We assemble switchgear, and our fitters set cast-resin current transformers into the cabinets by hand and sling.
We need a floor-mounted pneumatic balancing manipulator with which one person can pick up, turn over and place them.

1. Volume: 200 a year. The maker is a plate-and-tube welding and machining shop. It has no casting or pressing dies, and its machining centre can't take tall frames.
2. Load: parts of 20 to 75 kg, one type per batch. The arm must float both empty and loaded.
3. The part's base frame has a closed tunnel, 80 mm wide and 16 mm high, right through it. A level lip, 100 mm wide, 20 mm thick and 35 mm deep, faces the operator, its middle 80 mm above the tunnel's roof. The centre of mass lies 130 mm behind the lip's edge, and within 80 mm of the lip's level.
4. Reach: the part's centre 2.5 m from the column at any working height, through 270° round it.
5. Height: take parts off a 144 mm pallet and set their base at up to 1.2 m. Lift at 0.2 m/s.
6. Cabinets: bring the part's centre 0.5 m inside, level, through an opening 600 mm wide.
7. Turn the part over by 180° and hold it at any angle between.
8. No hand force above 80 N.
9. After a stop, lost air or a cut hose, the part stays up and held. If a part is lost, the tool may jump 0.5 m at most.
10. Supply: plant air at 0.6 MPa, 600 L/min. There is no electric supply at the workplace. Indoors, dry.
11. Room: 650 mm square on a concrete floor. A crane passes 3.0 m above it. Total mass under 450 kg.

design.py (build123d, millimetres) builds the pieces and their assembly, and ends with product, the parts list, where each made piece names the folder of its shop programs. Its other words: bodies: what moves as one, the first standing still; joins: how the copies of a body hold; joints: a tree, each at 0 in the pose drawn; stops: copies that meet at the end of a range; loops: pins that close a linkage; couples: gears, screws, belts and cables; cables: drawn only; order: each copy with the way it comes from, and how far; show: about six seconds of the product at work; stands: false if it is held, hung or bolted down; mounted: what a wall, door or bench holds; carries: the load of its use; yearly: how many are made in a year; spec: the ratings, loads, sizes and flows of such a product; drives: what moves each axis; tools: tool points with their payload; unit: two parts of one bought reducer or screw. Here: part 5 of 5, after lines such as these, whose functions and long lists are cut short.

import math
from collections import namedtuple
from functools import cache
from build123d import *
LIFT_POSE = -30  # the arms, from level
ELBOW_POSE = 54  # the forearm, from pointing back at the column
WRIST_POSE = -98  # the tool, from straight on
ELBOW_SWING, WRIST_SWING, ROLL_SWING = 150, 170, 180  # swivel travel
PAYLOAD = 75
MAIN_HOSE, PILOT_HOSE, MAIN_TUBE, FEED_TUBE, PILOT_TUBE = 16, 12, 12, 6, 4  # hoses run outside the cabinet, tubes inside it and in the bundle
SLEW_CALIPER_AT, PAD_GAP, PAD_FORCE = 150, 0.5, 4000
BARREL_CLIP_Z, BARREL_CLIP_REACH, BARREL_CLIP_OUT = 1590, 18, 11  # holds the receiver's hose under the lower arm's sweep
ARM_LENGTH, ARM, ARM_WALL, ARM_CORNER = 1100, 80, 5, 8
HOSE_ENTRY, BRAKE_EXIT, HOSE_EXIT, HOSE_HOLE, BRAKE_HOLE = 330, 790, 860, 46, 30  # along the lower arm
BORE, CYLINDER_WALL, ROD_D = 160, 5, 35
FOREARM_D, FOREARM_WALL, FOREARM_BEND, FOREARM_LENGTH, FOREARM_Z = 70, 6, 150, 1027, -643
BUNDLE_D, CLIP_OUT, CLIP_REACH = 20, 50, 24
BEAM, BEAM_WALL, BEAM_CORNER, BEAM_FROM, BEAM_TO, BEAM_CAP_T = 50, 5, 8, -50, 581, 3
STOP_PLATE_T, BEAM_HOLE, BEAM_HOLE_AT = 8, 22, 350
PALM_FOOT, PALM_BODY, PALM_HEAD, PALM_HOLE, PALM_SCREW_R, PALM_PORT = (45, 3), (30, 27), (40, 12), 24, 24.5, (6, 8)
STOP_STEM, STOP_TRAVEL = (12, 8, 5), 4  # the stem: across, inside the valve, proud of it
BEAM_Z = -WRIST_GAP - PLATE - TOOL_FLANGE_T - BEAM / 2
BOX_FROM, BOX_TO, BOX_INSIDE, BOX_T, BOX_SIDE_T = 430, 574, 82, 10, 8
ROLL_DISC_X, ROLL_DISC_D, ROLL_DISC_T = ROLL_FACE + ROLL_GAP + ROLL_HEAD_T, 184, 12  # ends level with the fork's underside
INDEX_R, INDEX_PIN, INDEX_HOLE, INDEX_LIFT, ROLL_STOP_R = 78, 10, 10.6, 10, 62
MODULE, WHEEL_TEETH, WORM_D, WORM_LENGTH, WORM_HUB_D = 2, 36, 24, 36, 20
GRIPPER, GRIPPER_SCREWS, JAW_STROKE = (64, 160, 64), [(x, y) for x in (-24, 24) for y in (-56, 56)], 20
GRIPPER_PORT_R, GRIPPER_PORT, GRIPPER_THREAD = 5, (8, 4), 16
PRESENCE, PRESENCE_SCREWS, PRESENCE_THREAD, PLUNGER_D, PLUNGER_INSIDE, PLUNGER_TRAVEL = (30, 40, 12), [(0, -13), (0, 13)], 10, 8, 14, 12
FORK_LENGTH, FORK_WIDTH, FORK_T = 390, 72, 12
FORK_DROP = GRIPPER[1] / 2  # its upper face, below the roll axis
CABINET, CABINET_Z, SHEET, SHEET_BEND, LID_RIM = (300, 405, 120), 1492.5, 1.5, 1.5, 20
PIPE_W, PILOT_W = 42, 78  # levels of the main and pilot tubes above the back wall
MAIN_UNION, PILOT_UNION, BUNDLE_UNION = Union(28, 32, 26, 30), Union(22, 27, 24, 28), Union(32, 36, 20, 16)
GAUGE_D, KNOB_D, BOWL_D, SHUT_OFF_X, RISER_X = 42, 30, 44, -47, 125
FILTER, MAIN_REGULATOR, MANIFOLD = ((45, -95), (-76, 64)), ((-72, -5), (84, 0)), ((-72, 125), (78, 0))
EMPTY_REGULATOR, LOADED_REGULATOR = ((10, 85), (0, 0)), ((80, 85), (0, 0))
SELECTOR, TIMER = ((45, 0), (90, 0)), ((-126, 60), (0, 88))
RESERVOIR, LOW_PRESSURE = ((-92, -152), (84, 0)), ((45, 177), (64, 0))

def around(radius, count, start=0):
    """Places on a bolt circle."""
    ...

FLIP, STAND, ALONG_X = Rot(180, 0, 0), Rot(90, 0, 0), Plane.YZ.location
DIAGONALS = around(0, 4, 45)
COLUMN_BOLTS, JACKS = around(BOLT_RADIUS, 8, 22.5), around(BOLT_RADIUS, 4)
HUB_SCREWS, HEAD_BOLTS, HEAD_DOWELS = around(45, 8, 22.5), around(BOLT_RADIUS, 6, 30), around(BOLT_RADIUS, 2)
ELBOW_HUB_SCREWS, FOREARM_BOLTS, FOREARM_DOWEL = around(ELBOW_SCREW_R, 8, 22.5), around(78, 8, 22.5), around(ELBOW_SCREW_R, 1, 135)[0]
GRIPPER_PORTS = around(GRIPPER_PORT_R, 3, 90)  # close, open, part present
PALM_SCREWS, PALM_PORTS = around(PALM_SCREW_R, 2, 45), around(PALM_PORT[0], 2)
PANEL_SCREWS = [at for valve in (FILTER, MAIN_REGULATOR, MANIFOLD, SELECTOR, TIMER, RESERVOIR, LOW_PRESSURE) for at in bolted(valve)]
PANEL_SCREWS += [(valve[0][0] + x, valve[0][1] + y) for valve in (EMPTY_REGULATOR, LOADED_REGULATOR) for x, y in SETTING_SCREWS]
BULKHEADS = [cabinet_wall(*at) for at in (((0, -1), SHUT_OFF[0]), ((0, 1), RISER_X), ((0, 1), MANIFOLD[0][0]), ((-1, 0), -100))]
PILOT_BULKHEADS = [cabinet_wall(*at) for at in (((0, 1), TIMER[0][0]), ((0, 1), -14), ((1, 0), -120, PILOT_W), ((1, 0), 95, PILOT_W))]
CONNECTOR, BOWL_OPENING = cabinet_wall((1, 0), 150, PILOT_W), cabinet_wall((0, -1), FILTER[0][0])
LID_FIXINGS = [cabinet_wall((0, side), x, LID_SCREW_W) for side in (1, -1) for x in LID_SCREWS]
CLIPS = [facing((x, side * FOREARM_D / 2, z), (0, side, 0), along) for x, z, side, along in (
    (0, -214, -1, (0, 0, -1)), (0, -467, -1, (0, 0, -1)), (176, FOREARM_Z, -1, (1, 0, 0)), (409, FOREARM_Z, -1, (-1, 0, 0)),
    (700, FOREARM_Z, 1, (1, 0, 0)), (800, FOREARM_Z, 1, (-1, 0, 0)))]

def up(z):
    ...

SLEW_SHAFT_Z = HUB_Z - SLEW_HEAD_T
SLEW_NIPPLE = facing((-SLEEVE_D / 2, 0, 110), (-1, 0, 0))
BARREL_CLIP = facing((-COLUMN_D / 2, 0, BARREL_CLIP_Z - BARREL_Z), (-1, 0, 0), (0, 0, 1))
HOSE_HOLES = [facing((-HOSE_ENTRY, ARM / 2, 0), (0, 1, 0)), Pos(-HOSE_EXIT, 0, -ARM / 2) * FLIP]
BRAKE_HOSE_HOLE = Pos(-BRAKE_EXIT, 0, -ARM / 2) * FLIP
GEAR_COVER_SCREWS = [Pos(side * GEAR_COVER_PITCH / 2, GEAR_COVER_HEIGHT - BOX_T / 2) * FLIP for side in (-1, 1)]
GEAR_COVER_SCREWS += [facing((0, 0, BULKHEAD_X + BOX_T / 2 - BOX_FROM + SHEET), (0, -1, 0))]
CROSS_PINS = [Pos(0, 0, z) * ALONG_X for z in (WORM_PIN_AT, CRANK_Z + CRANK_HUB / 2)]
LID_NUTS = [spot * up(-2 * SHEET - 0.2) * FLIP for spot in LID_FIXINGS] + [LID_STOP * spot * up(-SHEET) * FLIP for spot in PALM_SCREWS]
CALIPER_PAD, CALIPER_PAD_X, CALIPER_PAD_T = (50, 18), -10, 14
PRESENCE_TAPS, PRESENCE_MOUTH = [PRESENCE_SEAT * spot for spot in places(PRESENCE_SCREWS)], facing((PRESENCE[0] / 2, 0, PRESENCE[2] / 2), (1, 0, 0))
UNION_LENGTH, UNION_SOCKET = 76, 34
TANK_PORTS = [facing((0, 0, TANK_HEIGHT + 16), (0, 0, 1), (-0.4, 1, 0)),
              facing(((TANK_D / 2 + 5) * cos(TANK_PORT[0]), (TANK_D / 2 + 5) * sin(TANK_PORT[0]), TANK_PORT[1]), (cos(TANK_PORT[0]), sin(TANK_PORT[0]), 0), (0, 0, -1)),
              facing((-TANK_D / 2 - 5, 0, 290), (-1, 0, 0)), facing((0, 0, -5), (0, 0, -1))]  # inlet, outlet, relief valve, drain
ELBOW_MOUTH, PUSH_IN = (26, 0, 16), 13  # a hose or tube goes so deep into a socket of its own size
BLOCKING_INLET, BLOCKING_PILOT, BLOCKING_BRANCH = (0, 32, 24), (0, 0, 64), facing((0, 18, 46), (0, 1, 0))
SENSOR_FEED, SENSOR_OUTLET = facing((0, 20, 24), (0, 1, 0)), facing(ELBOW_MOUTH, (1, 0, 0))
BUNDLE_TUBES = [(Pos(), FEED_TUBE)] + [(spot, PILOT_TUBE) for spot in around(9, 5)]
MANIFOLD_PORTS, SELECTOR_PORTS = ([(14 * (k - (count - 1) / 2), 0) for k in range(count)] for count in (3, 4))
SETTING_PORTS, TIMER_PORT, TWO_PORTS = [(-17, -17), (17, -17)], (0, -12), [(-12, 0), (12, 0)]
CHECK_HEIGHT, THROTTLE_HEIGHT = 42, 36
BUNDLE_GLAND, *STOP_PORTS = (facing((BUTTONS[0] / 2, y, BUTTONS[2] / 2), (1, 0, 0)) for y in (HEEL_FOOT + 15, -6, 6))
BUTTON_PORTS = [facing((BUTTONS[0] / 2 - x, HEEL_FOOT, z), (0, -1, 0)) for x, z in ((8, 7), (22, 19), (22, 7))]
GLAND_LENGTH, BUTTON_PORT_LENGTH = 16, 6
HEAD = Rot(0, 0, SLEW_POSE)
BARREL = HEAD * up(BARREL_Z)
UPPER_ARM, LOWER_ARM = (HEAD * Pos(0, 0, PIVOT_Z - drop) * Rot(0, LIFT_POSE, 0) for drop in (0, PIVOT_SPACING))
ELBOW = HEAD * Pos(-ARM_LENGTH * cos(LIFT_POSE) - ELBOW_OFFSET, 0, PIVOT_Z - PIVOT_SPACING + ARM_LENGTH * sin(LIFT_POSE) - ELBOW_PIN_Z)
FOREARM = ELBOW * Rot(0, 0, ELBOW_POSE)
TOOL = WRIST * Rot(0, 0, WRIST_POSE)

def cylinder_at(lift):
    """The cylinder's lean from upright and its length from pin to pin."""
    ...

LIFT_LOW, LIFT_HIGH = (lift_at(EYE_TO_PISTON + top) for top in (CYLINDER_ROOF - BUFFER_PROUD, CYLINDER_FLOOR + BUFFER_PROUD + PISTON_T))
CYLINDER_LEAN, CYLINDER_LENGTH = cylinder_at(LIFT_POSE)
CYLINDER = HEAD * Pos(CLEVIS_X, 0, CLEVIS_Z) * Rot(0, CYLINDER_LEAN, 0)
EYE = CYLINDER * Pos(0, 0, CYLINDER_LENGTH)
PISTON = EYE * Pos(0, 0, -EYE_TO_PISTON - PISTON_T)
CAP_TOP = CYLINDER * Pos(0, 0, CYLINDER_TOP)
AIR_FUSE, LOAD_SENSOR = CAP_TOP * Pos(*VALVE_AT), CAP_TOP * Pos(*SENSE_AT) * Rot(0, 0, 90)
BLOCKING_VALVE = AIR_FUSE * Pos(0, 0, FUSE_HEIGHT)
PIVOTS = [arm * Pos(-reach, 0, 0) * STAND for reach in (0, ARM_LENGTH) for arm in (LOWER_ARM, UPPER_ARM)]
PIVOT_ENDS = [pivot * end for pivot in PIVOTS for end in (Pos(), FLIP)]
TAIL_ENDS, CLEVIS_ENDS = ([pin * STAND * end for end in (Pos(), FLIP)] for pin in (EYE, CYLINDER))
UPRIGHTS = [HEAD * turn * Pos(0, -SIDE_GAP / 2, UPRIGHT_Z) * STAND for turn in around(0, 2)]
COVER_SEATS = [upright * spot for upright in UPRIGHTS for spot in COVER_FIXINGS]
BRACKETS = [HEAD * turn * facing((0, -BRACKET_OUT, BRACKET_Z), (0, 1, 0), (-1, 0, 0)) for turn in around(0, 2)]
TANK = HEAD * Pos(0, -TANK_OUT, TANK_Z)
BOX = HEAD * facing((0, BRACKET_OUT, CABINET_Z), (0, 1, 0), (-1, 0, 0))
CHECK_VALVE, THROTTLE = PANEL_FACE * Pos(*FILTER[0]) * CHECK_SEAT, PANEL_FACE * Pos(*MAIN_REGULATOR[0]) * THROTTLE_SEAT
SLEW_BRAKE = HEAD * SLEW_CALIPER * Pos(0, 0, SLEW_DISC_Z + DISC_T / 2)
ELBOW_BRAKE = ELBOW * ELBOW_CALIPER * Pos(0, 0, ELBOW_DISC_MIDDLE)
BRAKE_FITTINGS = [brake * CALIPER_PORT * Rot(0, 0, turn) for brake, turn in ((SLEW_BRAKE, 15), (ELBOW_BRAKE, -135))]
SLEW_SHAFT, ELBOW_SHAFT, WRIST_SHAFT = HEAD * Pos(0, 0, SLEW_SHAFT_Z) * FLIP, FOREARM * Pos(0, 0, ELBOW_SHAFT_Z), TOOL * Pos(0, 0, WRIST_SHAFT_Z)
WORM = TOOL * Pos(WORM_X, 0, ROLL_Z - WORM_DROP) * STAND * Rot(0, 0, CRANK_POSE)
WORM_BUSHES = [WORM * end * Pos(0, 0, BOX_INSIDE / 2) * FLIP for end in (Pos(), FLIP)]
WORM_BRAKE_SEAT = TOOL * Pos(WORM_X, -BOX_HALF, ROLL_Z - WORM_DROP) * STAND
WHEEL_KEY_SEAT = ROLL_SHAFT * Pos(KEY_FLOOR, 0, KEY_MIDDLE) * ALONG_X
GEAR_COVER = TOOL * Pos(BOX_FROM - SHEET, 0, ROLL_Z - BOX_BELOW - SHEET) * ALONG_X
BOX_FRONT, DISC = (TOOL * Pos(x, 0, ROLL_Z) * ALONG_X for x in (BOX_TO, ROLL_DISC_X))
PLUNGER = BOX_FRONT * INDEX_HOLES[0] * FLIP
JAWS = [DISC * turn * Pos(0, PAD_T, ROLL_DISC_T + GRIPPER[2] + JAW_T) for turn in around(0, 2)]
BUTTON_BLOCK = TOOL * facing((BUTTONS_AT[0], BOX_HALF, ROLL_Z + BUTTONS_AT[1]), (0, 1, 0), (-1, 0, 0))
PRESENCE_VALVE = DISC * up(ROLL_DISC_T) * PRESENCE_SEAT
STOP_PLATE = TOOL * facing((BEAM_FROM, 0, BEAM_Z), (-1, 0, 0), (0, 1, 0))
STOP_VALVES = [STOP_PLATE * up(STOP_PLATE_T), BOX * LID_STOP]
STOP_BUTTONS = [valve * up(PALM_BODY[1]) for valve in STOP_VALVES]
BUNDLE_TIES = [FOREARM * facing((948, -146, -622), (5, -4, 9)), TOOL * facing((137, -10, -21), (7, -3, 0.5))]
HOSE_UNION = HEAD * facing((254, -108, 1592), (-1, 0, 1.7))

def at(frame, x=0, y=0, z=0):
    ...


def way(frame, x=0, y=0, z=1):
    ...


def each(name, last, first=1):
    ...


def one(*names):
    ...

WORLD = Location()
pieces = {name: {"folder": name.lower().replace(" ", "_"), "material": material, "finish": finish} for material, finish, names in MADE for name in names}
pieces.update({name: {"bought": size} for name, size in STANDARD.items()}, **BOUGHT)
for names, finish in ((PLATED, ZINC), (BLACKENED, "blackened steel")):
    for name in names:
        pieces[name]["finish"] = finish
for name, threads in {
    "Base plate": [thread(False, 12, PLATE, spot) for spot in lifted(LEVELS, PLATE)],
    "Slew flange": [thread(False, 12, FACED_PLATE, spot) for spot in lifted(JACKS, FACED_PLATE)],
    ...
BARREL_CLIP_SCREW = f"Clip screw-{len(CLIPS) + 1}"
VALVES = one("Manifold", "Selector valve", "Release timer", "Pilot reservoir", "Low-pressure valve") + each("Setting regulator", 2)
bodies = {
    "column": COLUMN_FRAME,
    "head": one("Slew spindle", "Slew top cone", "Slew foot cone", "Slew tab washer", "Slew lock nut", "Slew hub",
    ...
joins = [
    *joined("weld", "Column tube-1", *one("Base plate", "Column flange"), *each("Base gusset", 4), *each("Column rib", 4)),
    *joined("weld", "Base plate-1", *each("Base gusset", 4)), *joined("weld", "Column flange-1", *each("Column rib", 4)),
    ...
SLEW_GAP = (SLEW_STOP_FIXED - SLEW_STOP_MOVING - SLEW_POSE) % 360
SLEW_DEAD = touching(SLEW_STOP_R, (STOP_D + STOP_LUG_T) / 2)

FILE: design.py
SLEW_RANGE = [round(SLEW_GAP - 360 + SLEW_DEAD, 1), round(SLEW_GAP - SLEW_DEAD, 1)]
LIFT_RANGE = [round(lift - LIFT_POSE, 2) for lift in (LIFT_LOW, LIFT_HIGH)]
ELBOW_RANGE = [180 + side * ELBOW_SWING - ELBOW_POSE for side in (-1, 1)]
WRIST_RANGE = [side * WRIST_SWING - WRIST_POSE for side in (-1, 1)]
ACROSS, VERTICAL, CLEAR_OF_COLUMN = way(HEAD, 0, 1, 0), [0, 0, 1], 180 - ELBOW_POSE


def stroke(lift):
    """Where the piston stands when the arms are at that angle from level."""
    return round(cylinder_at(lift)[1] - CYLINDER_LENGTH, 2)


def joint(name, kind, on, moves, frame, axis, travel=None, **more):
    return {"name": name, "type": kind, "on": on, "moves": moves, "at": at(frame), "axis": axis, **({"range": travel} if travel else {}), **more}


# Slew, elbow and wrist are turned by hand, and the roll by its crank. Folded, the forearm and tool can meet the column, so they are swung clear first.
STROKE_RANGE = [stroke(LIFT_HIGH), stroke(LIFT_LOW)]
joints = [
    joint("slew", "hinge", "column", "head", up(SLEW_SHAFT_Z), VERTICAL, SLEW_RANGE, holds_by=["Brake pad-1", "Slew disc-1"]),
    joint("clevis", "hinge", "head", "cylinder", CYLINDER, ACROSS),
    joint("stroke", "slide", "cylinder", "piston", PISTON, way(CYLINDER), STROKE_RANGE, after={"elbow": CLEAR_OF_COLUMN}),
    joint("lift", "hinge", "head", "upper arm", UPPER_ARM, ACROSS, LIFT_RANGE),
    joint("lower pivot", "hinge", "head", "lower arm", LOWER_ARM, ACROSS),
    joint("front pivot", "hinge", "upper arm", "elbow bracket", PIVOTS[3], ACROSS),
    joint("elbow", "hinge", "elbow bracket", "forearm", ELBOW_SHAFT, VERTICAL, ELBOW_RANGE, after={"wrist": -WRIST_POSE}, holds_by=["Brake pad-2", "Elbow disc-1"]),
    joint("wrist", "hinge", "forearm", "tool", WRIST_SHAFT, VERTICAL, WRIST_RANGE, after={"elbow": CLEAR_OF_COLUMN}, holds_by=["Friction ring-1", "Wrist housing-1"]),
    joint("index", "slide", "tool", "index pin", PLUNGER, way(PLUNGER), [0, INDEX_LIFT], holds_by="hand"),  # the plunger's own spring drives it home
    joint("roll", "hinge", "tool", "roll disc", DISC, way(DISC), [0, ROLL_SWING], after={"index": INDEX_LIFT, "elbow": CLEAR_OF_COLUMN},
          holds_by=["Worm-1", "Worm wheel-1"]),
    joint("crank", "hinge", "tool", "crank", WORM, way(WORM), [0, WHEEL_TEETH * ROLL_SWING], after={"index": INDEX_LIFT, "elbow": CLEAR_OF_COLUMN},
          holds_by=["Worm brake-1", "Worm shaft-1"]),
    joint("stop", "slide", "tool", "stop button", STOP_BUTTONS[0], way(STOP_BUTTONS[0], z=-1), [0, STOP_TRAVEL], holds_by=one("Stop button", "Stop valve")),
    joint("cabinet stop", "slide", "head", "cabinet stop button", STOP_BUTTONS[1], way(STOP_BUTTONS[1], z=-1), [0, STOP_TRAVEL], holds_by=["Stop button-2", "Stop valve-2"]),
    joint("part present", "slide", "roll disc", "part plunger", PRESENCE_VALVE * PRESENCE_MOUTH, way(DISC, z=-1), [0, PLUNGER_TRAVEL], holds_by="load"),
    joint("upper jaw", "slide", "roll disc", "upper jaw", JAWS[0], way(JAWS[0], 0, 1, 0), [0, JAW_STROKE]),
    joint("lower jaw", "slide", "roll disc", "lower jaw", JAWS[1], way(JAWS[1], 0, 1, 0), [0, JAW_STROKE]),
    joint("slew brake", "slide", "head", "slew brake pad", SLEW_BRAKE * Pos(CALIPER_PAD_X, 0, 12), way(FLIP), [0, PAD_GAP]),
    joint("elbow brake", "slide", "elbow bracket", "elbow brake pad", ELBOW_BRAKE * Pos(CALIPER_PAD_X, 0, 12), way(FLIP), [0, PAD_GAP]),
]
stops = [{"joint": name, "at": value, "between": list(pair)} for name, values, pairs in (
    ("slew", SLEW_RANGE, [("Stop sleeve-1", "Slew lug-1")] * 2),
    ("stroke", STROKE_RANGE, [("Piston-1", "Lift buffer-1"), ("Piston-1", "Lift buffer-2")]),
    ("lift", LIFT_RANGE, [("Piston-1", "Lift buffer-2"), ("Piston-1", "Lift buffer-1")]),
    ("elbow", ELBOW_RANGE, [("Stop sleeve-2", "Elbow lug-1")] * 2),
    ("wrist", WRIST_RANGE, [("Wrist stop-1", "Wrist housing-1")] * 2),
    ("roll", [0, ROLL_SWING], [("Roll stop-3", "Roll stop-1"), ("Roll stop-3", "Roll stop-2")])) for value, pair in zip(values, pairs)]

# The cylinder pulls with its rod side: rated at the 0.5 MPa balance limit, peak at the 0.6 MPa supply.
# It balances at 0.22 MPa empty and at 0.37 MPa with the payload; the rise fuse and the air fuse bound its speed.
# With a friction of 0.4 the brakes hold 370 N m at the slew and 450 N m at the elbow: 138 N and 319 N at the handles.
ROD_SIDE = math.pi / 4 * (BORE ** 2 - ROD_D ** 2)
drives = [
    {"joint": "stroke", "by": ["Cylinder barrel-1", "Piston-1"], "rated": round(0.5 * ROD_SIDE), "peak": round(0.6 * ROD_SIDE), "speed": 65, "brake": False},
    {"joint": "upper jaw", "by": ["Gripper-1", "Gripper jaw-1"], "rated": 1330, "peak": 1600, "speed": 20, "brake": False},
    {"joint": "lower jaw", "by": ["Gripper-1", "Gripper jaw-2"], "rated": 1330, "peak": 1600, "speed": 20, "brake": False},
    {"joint": "slew brake", "by": ["Brake caliper-1", "Brake pad-1"], "rated": PAD_FORCE, "peak": PAD_FORCE, "speed": 5, "brake": False},
    {"joint": "elbow brake", "by": ["Brake caliper-2", "Brake pad-2"], "rated": PAD_FORCE, "peak": PAD_FORCE, "speed": 5, "brake": False},
]


# ---------------------------------------------------------------- order of assembly
def put(copies, frame=None, x=0, y=0, z=0, travel=60, **more):
    copies = [copies] if isinstance(copies, str) else copies
    return {"put": copies, **({"from": way(frame, x, y, z), "travel": travel} if frame is not None else {}), **more}


def down(copies, frame=WORLD, travel=60):
    """Comes in along the -z of frame."""
    return put(copies, frame, z=1, travel=travel)


def under(copies, frame=WORLD, travel=60):
    return put(copies, frame, z=-1, travel=travel)


def singly(name, frames, first=1, travel=40):
    return [down(f"{name}-{k}", frame, travel) for k, frame in enumerate(frames, first)]


def dog_leg(copy, frame, *moves):
    return {"put": [copy], "path": [[round(value, 3) for value in (frame * Pos(move)).position - frame.position] for move in moves]}


def radially(name, turns, travel=60):
    return [put(f"{name}-{k}", turn, x=1, travel=travel) for k, turn in enumerate(turns, 1)]


def group(name, *steps):
    return {"group": name, "steps": list(steps)}


def bearings_into(k):
    first, second = 2 * k - 1, 2 * k
    return [down([f"Pivot outer ring-{first}", f"Pivot inner ring-{first}"], PIVOTS[k - 1]), under(f"Pivot sleeve-{k}", PIVOTS[k - 1], 130),
            under([f"Pivot outer ring-{second}", f"Pivot inner ring-{second}"], PIVOTS[k - 1])]


def pin_into(k):
    ends = PIVOT_ENDS[2 * k - 2:2 * k]
    return [down(f"Pivot pin-{k}", PIVOTS[k - 1], 170), *[step for name in ("Pivot spacer", "Pivot shim", "Pivot cap", "Pivot screw") for step in singly(name, ends, 2 * k - 1)]]


def unions(union, nut, spots):
    return [*singly(union, [BOX * spot for spot in spots], travel=32), *[dog_leg(f"{nut}-{k}", BOX * spot, (0, 0, -32), (150, 0, 0)) for k, spot in enumerate(spots, 1)]]


def swivel(name, shaft, first, second, travel, *rings):
    """First bearing, seal and spindle from one end of a housing; second bearing, washer and nut from the other."""
    return [under(first, shaft), *[under(ring, shaft) for ring in (f"{name} seal-1", *rings)], under(f"{name} spindle-1", shaft, travel),
            down(second, shaft), down(f"{name} tab washer-1", shaft), down(f"{name} lock nut-1", shaft)]


order = [
    put("Base plate-1"), down("Column tube-1"), *radially("Base gusset", DIAGONALS), down("Column flange-1"), *radially("Column rib", DIAGONALS),
    down(each("Floor anchor", 8)), down(each("Anchor washer", 8)), down(each("Jack nut", 4)), down(each("Levelling screw", 4)), down(each("Anchor nut", 8)),
    group("slew unit", put("Slew sleeve-1"), under("Slew flange-1"), *radially("Slew rib", DIAGONALS), down("Disc ring-1"), down("Slew lug-1"),
          down("Grease nipple-1", SLEW_NIPPLE),
          *swivel("Slew", SLEW_SHAFT, one("Slew top cup", "Slew top cone"), one("Slew foot cup", "Slew foot cone"), 240)),
    down("@slew unit"), *singly("Column screw", COLUMN_BOLTS, travel=50), *singly("Jack nut", JACKS, 5, 20), *singly("Jack screw", JACKS, travel=50),
    down("Slew disc-1"), down(each("Disc screw", 6)),
    group("hub", put("Slew stop-1"), down("Stop sleeve-1"), down("Slew hub-1"), down(each("Flange dowel", 2))),
    down("@hub"), down(each("Hub screw", 8)),
    group("head frame", put("Head plate-1"), down("Cylinder lug-1"), down("Head barrel-1"), down("Barrel flange-1"),
          *[under(f"Side bracket-{k}", frame) for k, frame in enumerate(BRACKETS, 1)],
          *singly("Lug bush", CLEVIS_ENDS), down(each("Flange dowel", 4, 3))),
    down("@head frame"), *singly("Head screw", HEAD_BOLTS, travel=42), put(one("Brake caliper", "Brake pad"), SLEW_BRAKE, x=1), down("Pilot elbow-1", travel=20),
    put("Caliper shim-1", SLEW_BRAKE, y=1, travel=80), down(each("Slew caliper screw", 2)),
    group("yoke", put("Yoke base-1"), down(each("Upright", 2)), down("Yoke bridge-1")),
    down("@yoke"), *singly("Yoke screw", [FLIP] * len(HEAD_BOLTS), travel=42),
    down("Barrel clip-1", BARREL * BARREL_CLIP), down(BARREL_CLIP_SCREW, BARREL * BARREL_CLIP),
    group("lower arm", put("Lower arm tube-1"), put("Pivot boss-1", LOWER_ARM, x=1), put("Pivot boss-3", LOWER_ARM, x=-1), *bearings_into(1), *bearings_into(3),
          *singly("Bundle grommet", [LOWER_ARM * spot for spot in HOSE_HOLES]), down("Brake hose grommet-1", LOWER_ARM * BRAKE_HOSE_HOLE)),
    put("@lower arm", LOWER_ARM, x=-1, travel=220), *pin_into(1),
    group("upper arm", put("Upper arm tube-1"), put("Pivot boss-2", UPPER_ARM, x=1), put("Pivot boss-4", UPPER_ARM, x=-1),
          put("Tail plate-1", HEAD, y=-1), put("Tail plate-2", HEAD, y=1),
          *bearings_into(2), *bearings_into(4)),
    put("@upper arm", UPPER_ARM, x=-1, travel=480), *pin_into(2),
    *singly("Upright cover", UPRIGHTS), *singly("Cover washer", COVER_SEATS, travel=20), *singly("Cover screw", COVER_SEATS, travel=20),
    group("receiver", put("Air receiver-1"), *singly("Elbow fitting", [TANK * port for port in TANK_PORTS[:2]]),
          down("Relief valve-1", TANK * TANK_PORTS[2]), under("Drain valve-1")),
    under("@receiver", BRACKETS[0]), *singly("Receiver screw", BRACKETS[:1] * 4, travel=22),
    down("Cabinet-1", BOX), down("Valve panel-1", BOX, 130), down(each("Cabinet screw", 4), BOX),
    *[dog_leg(nut, BOX, (0, 0, -15), (-260, 0, 0)) for nut in each("Cabinet nut", 4)],
    *unions("Bulkhead union", "Bulkhead nut", BULKHEADS), *unions("Pilot union", "Pilot union nut", PILOT_BULKHEADS),
    down("Bundle connector-1", BOX * CONNECTOR, 20), under("Connector nut-1", BOX * CONNECTOR, 20),
    group("air inlet", put("Filter regulator-1"), down("Check valve-1", CHECK_VALVE)), down("@air inlet", BOX, 130),
    group("lift regulator", put("Main regulator-1"), down("Rise throttle-1", THROTTLE)), down("@lift regulator", BOX, 130),
    down(VALVES, BOX, 130), down(each("Valve screw", len(PANEL_SCREWS)), BOX, 130),
    group("lid", put("Cabinet lid-1"), *singly("Lid nut", [BOX * spot for spot in LID_NUTS], travel=10),
          down(["Stop valve-2", "Stop button-2"], BOX), down(each("Stop valve screw", 4, 3), BOX)), down("@lid", BOX),
    *singly("Lid screw", [BOX * spot for spot in LID_FIXINGS], travel=15),
    group("cylinder",
          group("gland", put("Gland-1"), under("Rod bush-1", CYLINDER), put("Rod seal-1", in_place="opened"),
                down("Rod wiper-1", CYLINDER), put("Gland O-ring-1", in_place="opened")),
          group("piston", put("Piston-1"), put("Guide band-1", in_place="opened"), put("Piston seal-1", in_place="opened"),
                down("Piston O-ring-1", CYLINDER), down("Piston rod-1", CYLINDER), under("Piston screw-1", CYLINDER)),
          group("front cap", put("Front cap-1"), under("Lift buffer-2", CYLINDER)),
          group("rear cap", put("Rear cap-1"), down("Lift buffer-1", CYLINDER)),
          group("clevis", put("Clevis plate-1"), under(each("Clevis ear", 2), CYLINDER)),
          put("Cylinder barrel-1"), put(each("Barrel O-ring", 2), in_place="opened"), under("@piston", CYLINDER, 770), under("@rear cap", CYLINDER), under("@clevis", CYLINDER),
          down("@front cap", CYLINDER, 400), down(each("Tie rod", 4), CYLINDER, 450),
          under(each("Tie nut", 4), CYLINDER), down(each("Tie nut", 8, 5), CYLINDER),
          down("Load-sensing valve-1", CYLINDER), down("@gland", CYLINDER, 400), down(each("Gland screw", 3), CYLINDER), down("Air fuse-1", CYLINDER), down("Blocking valve-1", CYLINDER),
          put(one("Silencer", "Port plug"), CYLINDER, x=1), down("Rod nut-1", CYLINDER), down(one("Rod end", "Rod end ball"), CYLINDER, 90)),
    put("@cylinder", HEAD, x=1, travel=200), down("Eye pin-2", CLEVIS_ENDS[0], 90), *singly("Clevis cap", CLEVIS_ENDS), *singly("Eye screw", CLEVIS_ENDS, 3),
    dog_leg("Rise fuse-1", CYLINDER, (0, 0, -25), (0, 60, 0)), dog_leg("Breather-1", CYLINDER, (0, 0, -12), (0, 60, 0)),
    put(each("Tail spacer", 2), UPPER_ARM, x=1), down("Eye pin-1", TAIL_ENDS[0], 90), *singly("Tail cap", TAIL_ENDS), *singly("Eye screw", TAIL_ENDS),
    group("elbow unit", put("Elbow sleeve-1"), under("Lower deck-1"), down("Upper deck-1"), put("Elbow cheek-1", ELBOW, y=-1), put("Far elbow cheek-1", ELBOW, y=1),
          put("Elbow front-1", ELBOW, x=-1), put("Caliper shelf-1", ELBOW, x=-1), under("Elbow lug-1"),
          put("Rating plate-1", ELBOW, y=-1), put("Grease nipple-2", ELBOW, x=1),
          *swivel("Elbow", ELBOW_SHAFT, one("Elbow cup", "Elbow cone"), ["Elbow cup-2", "Elbow cone-2"], 150), down("Elbow cap-1"),
          group("elbow hub", put("Elbow hub-1"), under("Elbow dowel-1"), down("Elbow disc-1"), down(each("Disc screw", 10, 7)),
                down("Stop sleeve-2"), down("Elbow stop-1")),
          under("@elbow hub"), under(each("Elbow hub screw", 8)), put(["Brake caliper-2", "Brake pad-2"], ELBOW_BRAKE, x=1), down("Pilot elbow-2"),
          put("Caliper shim-2", ELBOW_BRAKE, y=1, travel=80), down(each("Elbow caliper screw", 2))),
    put("@elbow unit", HEAD, x=-1, travel=220), *pin_into(3), *pin_into(4),
    group("forearm", put("Forearm tube-1"), down("Forearm flange-1"), *radially("Forearm gusset", [FOREARM * turn for turn in around(0, 4)]),
          put("Forearm spine-1", FOREARM, x=1, z=1),
          put("Rail post-1", FOREARM, x=1, travel=420), put("Rail post-2", FOREARM, x=1, travel=120),
          put("Wrist housing-1", FOREARM, x=1), put("Wrist gusset-1", FOREARM, y=-1),
          down("Hand rail-1"), put(each("Rail screw", 2), FOREARM, y=-1), put("Grease nipple-3", FOREARM, x=1),
          *singly("Hose clip", [FOREARM * clip for clip in CLIPS]), *singly("Clip screw", [FOREARM * clip for clip in CLIPS]),
          *swivel("Wrist", WRIST_SHAFT, one("Wrist cup", "Wrist cone"), ["Wrist cup-2", "Wrist cone-2"], 130, "Friction ring-1"), under("Wrist dowel-1"),
          group("wrist stop", put("Stop slider-1"), down("Wrist stop-1")), under("@wrist stop"), under(each("Wrist buffer", 2)),
          under(each("Disc spring stack", 2)), under(each("Friction screw", 2)), down("Wrist cap-1")),
    under("@forearm"), *singly("Forearm screw", [FLIP] * len(FOREARM_BOLTS)),
    group("tool",
          group("gripper", put("Roll disc-1"), down("Roll stop-3", DISC),
                down(["Gripper-1", *each("Gripper jaw", 2)], DISC), under(each("Gripper screw", 4), DISC), under("Fork-1"), under(each("Fork screw", 4))),
          put("Roll sleeve-1"), under("Box rear-1", DISC), down("Box front-1", DISC), put("Box side-1", TOOL, y=-1),
          put("Box side-2", TOOL, y=1), down("Box top-1"), down("Tool beam-1"), under("Stop plate-1", DISC), down("Beam cap-1", DISC), put("Tie lug-1", TOOL, y=1),
          down("Tool flange-1"), put(each("Handle collar", 2), TOOL, y=1), put(each("Handle collar", 4, 3), TOOL, y=-1),
          put("Loop handle-1", TOOL, y=1), put("Loop handle-2", TOOL, y=-1),
          down(each("Roll stop", 2), DISC), down(one("Roll outer ring", "Roll inner ring"), DISC), under("Roll spacer-1", DISC, 120),
          under(["Roll outer ring-2", "Roll inner ring-2"], DISC),
          *singly("Worm bush", WORM_BUSHES, travel=12), down("Roll spindle-1", DISC, 170), dog_leg("Wheel key-1", WHEEL_KEY_SEAT, (0, 0, 8), (0, 60, 0)),
          under("Worm wheel-1", DISC), under("Roll tab washer-1", DISC), under("Roll lock nut-1", DISC),
          under("Worm-1"), down("Worm shaft-1", WORM, 130), down("Cross pin-1", WORM * CROSS_PINS[0], 30), down("Worm brake-1", WORM_BRAKE_SEAT), down(each("Worm brake screw", 2), WORM_BRAKE_SEAT), down("Crank-1", WORM), down("Cross pin-2", WORM * CROSS_PINS[1], 30),
          down("@gripper", DISC), down(each("Roll screw", 4), DISC),
          under("Gear cover-1", DISC), *singly("Gear cover screw", [GEAR_COVER * spot for spot in GEAR_COVER_SCREWS], travel=15),
          under(one("Index plunger", "Index pin"), DISC), down("Finger-1", DISC), down("Finger pad-1", DISC),
          down("Finger pad-2", DISC), down("Finger-2", DISC), down(each("Finger screw", 4), DISC),
          down(one("Part-present valve", "Part-present plunger"), PRESENCE_VALVE), down(each("Part-present screw", 2), PRESENCE_VALVE),
          down("Button block-1", BUTTON_BLOCK), down(each("Button block screw", 2), BUTTON_BLOCK), under("Beam grommet-1"),
          down(one("Stop valve", "Stop button"), STOP_PLATE), down(each("Stop valve screw", 2), STOP_PLATE)),
    under("@tool"), under(each("Tool screw", 4)),
    put("Hose union-1", HEAD, y=-1), put(each("Bundle tie", 2), in_place="tied"),
]


# ---------------------------------------------------------------- hoses
def hose(d, *points, finish="black rubber"):
    """points: (body, frame, place), or (body, frame, place, direction) where the direction is set."""
    spots = [Vector(at(frame, *place)) for _, frame, place, *_ in points]
    through = []
    for k, (body, frame, place, *direction) in enumerate(points):
        chords = [(b - a).normalized() / (b - a).length for a, b in zip(spots[max(k - 1, 0):k + 1], spots[max(k, 1):k + 2])]
        heading = way(frame, *direction[0]) if direction else [round(value, 4) for value in sum(chords, Vector()).normalized()]
        through.append([body, at(frame, *place), heading])
    return {"d": d, "finish": finish, "through": through}


def on(body, frame, *spots):
    """Points of one body; a point with six numbers ends in its direction."""
    return [(body, frame, spot[:3], spot[3:]) if len(spot) > 3 else (body, frame, spot) for spot in spots]


def size_of(union):
    return MAIN_UNION if union in BULKHEADS else PILOT_UNION if union in PILOT_BULKHEADS else BUNDLE_UNION


def outer(union, leaving):
    return on("head", BOX * union, (0, 0, size_of(union).outside, 0, 0, leaving))


def inner(union, leaving):
    return on("head", BOX * union, (0, 0, -size_of(union).inside, 0, 0, -leaving))


def mouth(body, frame, leaving, height):
    return on(body, frame, (0, 0, height, 0, 0, leaving))


def pipe(valve, x, y, leaving):
    return on("head", BOX, (valve[0][0] + x, valve[0][1] + y, PIPE_W, leaving * x, leaving * y, 0))


def pilot(valve, port):
    return on("head", BOX, (valve[0][0] + port[0], valve[0][1] + port[1], PILOT_W))


def connector(k):
    return inner(CONNECTOR * BUNDLE_TUBES[k][0], 1)


def tube(d, *runs):
    return hose(d, *[point for run in runs for point in run], finish="#3a78c2 plastic")


def clipped(k, heading):
    return on("forearm", FOREARM * CLIPS[k], (0, 0, CLIP_OUT - FOREARM_D / 2 + 0.5, heading, 0, 0))


def tied(body, tie):
    return mouth(body, tie, 1, 0)


def gripper_tube(k, *loop):
    """From the button block's underside through the gear cover and the roll spindle to one of the gripper's ports."""
    port = GRIPPER_PORTS[k].position
    return hose(PILOT_TUBE, *mouth("tool", BUTTON_BLOCK * BUTTON_PORTS[k], 1, BUTTON_PORT_LENGTH), *on("tool", TOOL, *loop),
                *on("roll disc", DISC, (port.X, port.Y, BOX_FROM - SHEET - 8 - ROLL_DISC_X, 0, 0, 1), (port.X, port.Y, ROLL_DISC_T - GRIPPER_PORT[1], 0, 0, 1)))


def stop_tube(k):
    """From the tool's palm stop along the inside of the beam, and out through its grommet to the button block."""
    lane = PALM_PORTS[k].position.X * 0.6
    return hose(FEED_TUBE, *mouth("tool", STOP_VALVES[0] * PALM_PORTS[k], -1, -PALM_PORT[1]),
                *on("tool", TOOL, (BEAM_HOLE_AT - 40, lane, BEAM_Z + 8, 1, 0, 0), (BEAM_HOLE_AT, lane, BEAM_Z - BEAM / 2 + 2, 0.3, 0, -1), (388, 24 + lane, -112 - 10 * k)),
                *mouth("tool", BUTTON_BLOCK * STOP_PORTS[1 - k], -1, BUTTON_PORT_LENGTH))


def lid_stop(k, leaving):
    return mouth("head", STOP_VALVES[1] * PALM_PORTS[k], -leaving, -PALM_PORT[1])


# There is no electric supply, motor or board: air at 0.6 MPa, 600 L/min, does all the work. The balance is set for one kind of part, of 20 to 75 kg.
#   plant line > check valve > shut-off and filter-regulator > receiver > manifold. Locked off, the shut-off vents the receiver too.
#   manifold > rise throttle > main regulator > blocking valve > air fuse > rod side of the cylinder
#     The throttle bounds only the feed. The air fuse, in the cap's own port, shuts if the load sinks faster than 0.3 m/s, and then bleeds it down at 0.1 m/s.
#   room under the piston > rise fuse > breather. This fuse shuts if the tool rises faster than 0.3 m/s; the air that it shuts in brakes the arm,
#     and leaves by the 1.5 mm bleed hole. It needs no supply and no signal, and so works during a stop too.
#   manifold > empty and loaded regulators > selector > pilot reservoir > pilot of the main regulator
#     One of the two regulators is always on the pilot, and makes up heat and leaks: the loaded one while LOAD is there, else the empty one.
#     The reservoir only ramps the change: it fills by 25 kg a second, and empties freely.
#   manifold > cabinet stop > low-pressure valve > bundle > SUPPLY > tool stop > start valve > RUN
#     The start valve holds itself open by RUN. Either stop, a cut bundle or a receiver under 0.45 MPa drops it, and only the start button brings it back.
#   RUN > bundle > pilot of the blocking valve: without RUN the cylinder is shut in, and no tube carries its air away.
#   RUN > brake button > bundle > both calipers: air lets them go, and without it their springs hold.
#   SUPPLY > grip valve, which RUN switches through the grip button > closing tube > the gripper's check valve: without air that keeps the grip.
#   closing air, ahead of that check valve > part-present valve > load valve, set and reset by the load and unload buttons > bundle > LOAD
#     With the fingers open or the fork empty there is no LOAD. A part that is lost or taken off during a stop brings the empty balance back by itself.
#   RUN > load-sensing valve > release timer > bundle > grip valve > opening tube, which also lifts the gripper's check valve
#     The sensing valve is set 0.01 MPa (5 kg) over the empty balance, and the timer waits 2 s. Unloaded in mid-air, a part of 20 kg dips under that
#     for 0.4 s before the air fuse catches it, so the fingers open only on a part that stands.
SUPPLY, TO_RECEIVER, FROM_RECEIVER, TO_CYLINDER = BULKHEADS

SENSE, BLOCKING, TO_SLEW_BRAKE, TO_ELBOW_BRAKE = PILOT_BULKHEADS
cables = [
    # The supply hangs loose from the cabinet, and winds half a turn round the column each way.
    hose(MAIN_HOSE, *on("column", WORLD, (-300, -330, 8), (-312, -180, 8), (-333, -47, 13), (-226, 30, 67), (-104, 22, 330)),
         *on("head", WORLD, (-80, 62, 680), (26, 118, 890), (68, 124, 1010), (34, 160, 1150)), *outer(SUPPLY, -1)),
    hose(MAIN_HOSE, *outer(TO_RECEIVER, 1),
         *on("head", HEAD, (-126, 170, 1762), (-129, 130, 1778), (-133, 90, 1761), (-134, 73, 1720, 0, 0, -1), (-128, 72, 1649), (-107, 46, 1605)),
         *on("head", BARREL * BARREL_CLIP, (0, 0, BARREL_CLIP_OUT, 0, -1, 0)), *on("head", HEAD, (-104, -72, 1612), (-84, -134, 1662), (-34, -178, 1683)),
         *on("head", TANK * TANK_PORTS[0], (*ELBOW_MOUTH, -1, 0, 0))),
    hose(MAIN_HOSE, *on("head", TANK * TANK_PORTS[1], (*ELBOW_MOUTH, 1, 0, 0)),
         *on("head", HEAD, (88, -204, 1345), (104, -198, 1261), (155, -185, 1208), (242, -162, 1188), (325, -138, 1216),
             (367, -118, 1278), (379, -108, 1376), (340, -107, 1478)), *mouth("head", HOSE_UNION, 1, 0), *mouth("head", HOSE_UNION, 1, UNION_SOCKET)),
    hose(MAIN_HOSE, *mouth("head", HOSE_UNION, 1, UNION_LENGTH - UNION_SOCKET), *mouth("head", HOSE_UNION, 1, UNION_LENGTH),
         *on("head", HEAD, (140, -82, 1740), (116, 0, 1772), (99, 80, 1792), (81, 146, 1785)), *outer(FROM_RECEIVER, -1), finish="#bfb293 plastic"),
    hose(MAIN_HOSE, *outer(TO_CYLINDER, 1), *on("head", HEAD, (230, 183, 1414), (251, 172, 1470, 0, -0.1, 1), (230, 164, 1560), (258, 142, 1650), (250, 124, 1725)),
         *on("cylinder", CYLINDER, (-26, 92, 466)),
         *on("cylinder", BLOCKING_VALVE, (*BLOCKING_INLET, 0, -1, 0))),
    hose(PILOT_HOSE, *mouth("cylinder", LOAD_SENSOR * SENSOR_OUTLET, 1, 0), *on("head", HEAD, (258, 128, 1788), (205, 172, 1800), (146, 187, 1778)), *outer(SENSE, -1)),
    hose(PILOT_TUBE, *mouth("cylinder", BLOCKING_VALVE * BLOCKING_BRANCH, 1, 0), *on("cylinder", CAP_TOP, (-40, 36, 70), (-22, 50, 44)),
         *mouth("cylinder", LOAD_SENSOR * SENSOR_FEED, -1, 0)),
    hose(PILOT_HOSE, *on("cylinder", BLOCKING_VALVE, (*BLOCKING_PILOT, 0, 0, 1)),
         *on("upper arm", UPPER_ARM, (180, -10, -60), (150, 0, 14), (80, 4, 52), (10, 22, 76), (-50, 50, 58)),
         *on("head", HEAD, (-76, 51, 1960), (-84, 52, 1860), (-105, 70, 1808), (-98, 145, 1785), (-29, 185, 1778)), *outer(BLOCKING, -1)),
    hose(PILOT_HOSE, *outer(TO_SLEW_BRAKE, 1), *on("head", HEAD, (-248, 169, 1352, 0, -1, -0.35)), *on("head", BRAKE_FITTINGS[0], (*ELBOW_MOUTH, -1, 0, 0))),
    # The bundle is a braided sleeve round one 6 mm and five 4 mm tubes, which bend to a radius of 20 mm. It is fast in its grommets and clips:
    # the loop beside the cabinet gives the lift its slack, and the 720 mm that hang under the elbow reach round the forearm at the end of its swing.
    # The wrist's loop stands out sideways from the forearm, and opens round the housing as the tool turns
    hose(BUNDLE_D, *outer(CONNECTOR, 1),
         *on("head", HEAD, (-272, 250, 1560, 0, 0, -1), (-268, 250, 1500, 0.1, 0, -1), (-232, 160, 1408, 0.3, -1, 0), (-204, 74, 1490, -0.1, 0.1, 1)),
         *on("lower arm", LOWER_ARM, (-294, 125, -104, 0.25, 0.1, 1), (-HOSE_ENTRY, ARM / 2, 6, -0.6, -1, 0), (-430, -6, 10, -1, 0, 0), (-690, -6, 14, -1, 0, 0),
             (-760, -6, 14, -1, 0, 0), (-HOSE_EXIT, 0, -ARM / 2, -0.75, 0, -1)),
         *on("elbow bracket", ELBOW, (402, -34, -7), (430, -82, -79), (396, -118, -132), (276, -116, -143), (170, -82, -149)),
         *on("forearm", FOREARM, (15, -78, -158)), *clipped(0, 1), *clipped(1, 1),
         *on("forearm", FOREARM, (44, -51, -599)), *clipped(2, 1), *clipped(3, -1),
         *on("forearm", FOREARM, (483, -58, -683), (544, -9, -754), (586, 62, -725)), *clipped(4, 1), *clipped(5, -1),
         *on("forearm", FOREARM, (894, 34, -690, 1.1, -1, -0.8), (932, -52, -698, 0.2, -1, 0.3)), *tied("forearm", BUNDLE_TIES[0]),
         *on("forearm", FOREARM, (1000, -153, -571), (1057, -103, -544), (1089, -49, -570), (1105, -26, -653), (1084, -45, -705)), *tied("tool", BUNDLE_TIES[1]),
         *on("tool", TOOL, (189, -42, -31), (250, -51, -83), (325, 10, -128)), *mouth("tool", BUTTON_BLOCK * BUNDLE_GLAND, -1, GLAND_LENGTH)),
    # The elbow's brake hose runs beside the bundle, and leaves the lower arm by its own grommet.
    hose(PILOT_HOSE, *outer(TO_ELBOW_BRAKE, 1), *on("head", HEAD, (-232, 226, 1525, 0, 0, -1), (-234, 168, 1456, 0, -1, 0), (-236, 112, 1510, 0, 0, 1)),
         *on("lower arm", LOWER_ARM, (-322, 104, -80, 0.1, -0.2, 1), (-HOSE_ENTRY, ARM / 2, -12, -0.6, -1, 0), (-430, 0, -14, -1, 0, 0), (-720, 0, -14, -1, 0, 0),
             (-BRAKE_EXIT, 0, -ARM / 2, -0.55, 0, -1)),
         *on("elbow bracket", ELBOW, (462, 14, 66), (400, 34, 26), (315, 62, 44), (220, 92, 62), (-5, 96, 66), (-140, 78, 76)),
         *on("elbow bracket", BRAKE_FITTINGS[1], (*ELBOW_MOUTH, -1, 0, 0))),
    gripper_tube(0, (434, 55, -187), (394, 28, -164)), gripper_tube(1, (440, 68, -190), (382, 28, -178)), gripper_tube(2, (442, 56, -193), (392, 26, -182)),
    stop_tube(0), stop_tube(1),
    # the main line
    tube(MAIN_TUBE, inner(SUPPLY, 1), mouth("head", CHECK_VALVE, -1, CHECK_HEIGHT)),
    tube(MAIN_TUBE, pipe(FILTER, 42, 0, 1), on("head", BOX, (114, -84, PIPE_W, 1, 1, 0), (RISER_X, -57, PIPE_W, 0, 1, 0)), inner(TO_RECEIVER, -1)),
    tube(MAIN_TUBE, inner(FROM_RECEIVER, 1), pipe(MANIFOLD, 0, 26, -1)), tube(MAIN_TUBE, pipe(MANIFOLD, 0, -26, 1), mouth("head", THROTTLE, -1, THROTTLE_HEIGHT)),
    tube(MAIN_TUBE, pipe(MAIN_REGULATOR, 0, -45, 1), on("head", BOX, (-86, -85, PIPE_W, -1, -1, 0)), inner(TO_CYLINDER, -1)),
    # the balance
    tube(FEED_TUBE, pilot(MANIFOLD, MANIFOLD_PORTS[0]), on("head", BOX, (-60, 94, PILOT_W)), pilot(EMPTY_REGULATOR, SETTING_PORTS[0])),
    tube(FEED_TUBE, pilot(MANIFOLD, MANIFOLD_PORTS[1]), on("head", BOX, (-44, 102, PILOT_W), (20, 102, PILOT_W)), pilot(LOADED_REGULATOR, SETTING_PORTS[0])),
    tube(FEED_TUBE, pilot(EMPTY_REGULATOR, SETTING_PORTS[1]), pilot(SELECTOR, SELECTOR_PORTS[1])),
    tube(FEED_TUBE, pilot(LOADED_REGULATOR, SETTING_PORTS[1]), pilot(SELECTOR, SELECTOR_PORTS[2])),
    tube(FEED_TUBE, pilot(SELECTOR, SELECTOR_PORTS[0]), pilot(RESERVOIR, TWO_PORTS[1])),
    tube(FEED_TUBE, pilot(RESERVOIR, TWO_PORTS[0]), pilot(MAIN_REGULATOR, (0, 0))),
    # the cabinet's stop, with slack to lift the lid, and the release timer
    tube(FEED_TUBE, pilot(MANIFOLD, MANIFOLD_PORTS[2]), on("head", BOX, (-55, 101, 93), (-84, 60, 93), (-79, 13, 81)), lid_stop(1, -1)),
    tube(FEED_TUBE, lid_stop(0, 1), on("head", BOX, (-45, 13, 83), (-28, 60, 96), (-26, 120, 94)), pilot(LOW_PRESSURE, TWO_PORTS[0])),
    tube(PILOT_TUBE, inner(SENSE, 1), pipe(TIMER, 0, 36, -1)),
    # the bundle's six tubes
    tube(FEED_TUBE, connector(0), on("head", BOX, (92, 158, PILOT_W)), pilot(LOW_PRESSURE, TWO_PORTS[1])),
    tube(PILOT_TUBE, connector(1), on("head", BOX, (60, 140, 102), (-60, 116, 106)), pilot(TIMER, TIMER_PORT)),
    tube(PILOT_TUBE, connector(2), on("head", BOX, (101, 122, 80)), inner(TO_ELBOW_BRAKE, -1)),
    tube(PILOT_TUBE, connector(3), on("head", BOX, (111, 122, 66), (115, 51, 66)), pilot(SELECTOR, SELECTOR_PORTS[3])),
    tube(PILOT_TUBE, connector(4), on("head", BOX, (111, 146, 56), (114, 100, 54), (114, 20, 56), (98, -94, 74)), inner(TO_SLEW_BRAKE, -1)),
    tube(PILOT_TUBE, connector(5), on("head", BOX, (84, 152, 86), (20, 148, 76), (-14, 152, 54)), inner(BLOCKING, -1)),
]


def jaws(opening):
    return {"upper jaw": opening, "lower jaw": opening}


product = {
    "name": "Pneumatic balancing manipulator, 75 kg",
    "yearly": 200,
    "pieces": pieces,
    "bodies": bodies,
    "joins": joins,
    "joints": joints,
    "stops": stops,
    "loops": [{"between": ["lower arm", "elbow bracket"], "at": at(PIVOTS[2]), "axis": ACROSS}, {"between": ["piston", "upper arm"], "at": at(EYE), "axis": ACROSS}],
    "couples": [{"follows": "roll", "drive": "crank", "ratio": 1 / WHEEL_TEETH, "between": ["Worm wheel-1", "Worm-1"], "unit": True}],
    "drives": drives,
    "tools": [{"on": "Fork-1", "at": at(DISC, 0, -FORK_DROP, ROLL_DISC_T + FORK_LENGTH / 2), "payload_kg": PAYLOAD}],
    "carries": [{"on": ["Fork-1"], "newtons": round(PAYLOAD * 9.81)}],
    "cables": cables,
    "order": order,
    "show": [
        {"move": {"elbow": 70, "wrist": 80, "stroke": stroke(-38), **jaws(JAW_STROKE)}, "seconds": 1.3},
        {"move": {**jaws(4), "part present": PLUNGER_TRAVEL - 2}, "seconds": 0.5},
        {"move": {"stroke": stroke(18), "slew": 35, "elbow": 110}, "seconds": 1.7},
        {"move": {"index": INDEX_LIFT}, "seconds": 0.2},
        {"move": {"crank": WHEEL_TEETH * ROLL_SWING, "slew": 70, "wrist": 140}, "seconds": 2.2, "steady": True},
        {"move": {"index": 0, "stroke": stroke(0), "slew": 85, "elbow": 150}, "seconds": 0.8},
        {"move": {"slew brake": PAD_GAP, "elbow brake": PAD_GAP, **jaws(JAW_STROKE)}, "seconds": 0.5},
    ],
    "stands": False,
    "mounted": ["Base plate-1", *each("Floor anchor", 8)],
    "spec": {
        "grams": 380000,
        "flows": [{"of": "air", "bar": 6, "in": at(BLOCKING_VALVE, 0, BLOCKING_INLET[1] - 2, BLOCKING_INLET[2]), "out": at(AIR_FUSE, z=-9), "bore": 8}],
        "loads": [{"in": "Cylinder barrel-1", "bar": 8}],  # the relief valve's setting
        "work": [{"drive": "crank", "by": "hand", "out": "roll", "travel": ROLL_SWING, "newtons": round(PAYLOAD * 9.81 * FORK_DROP)}],
        "mates": [["Wrist spindle-1", "PCD 95"]],
    },
}
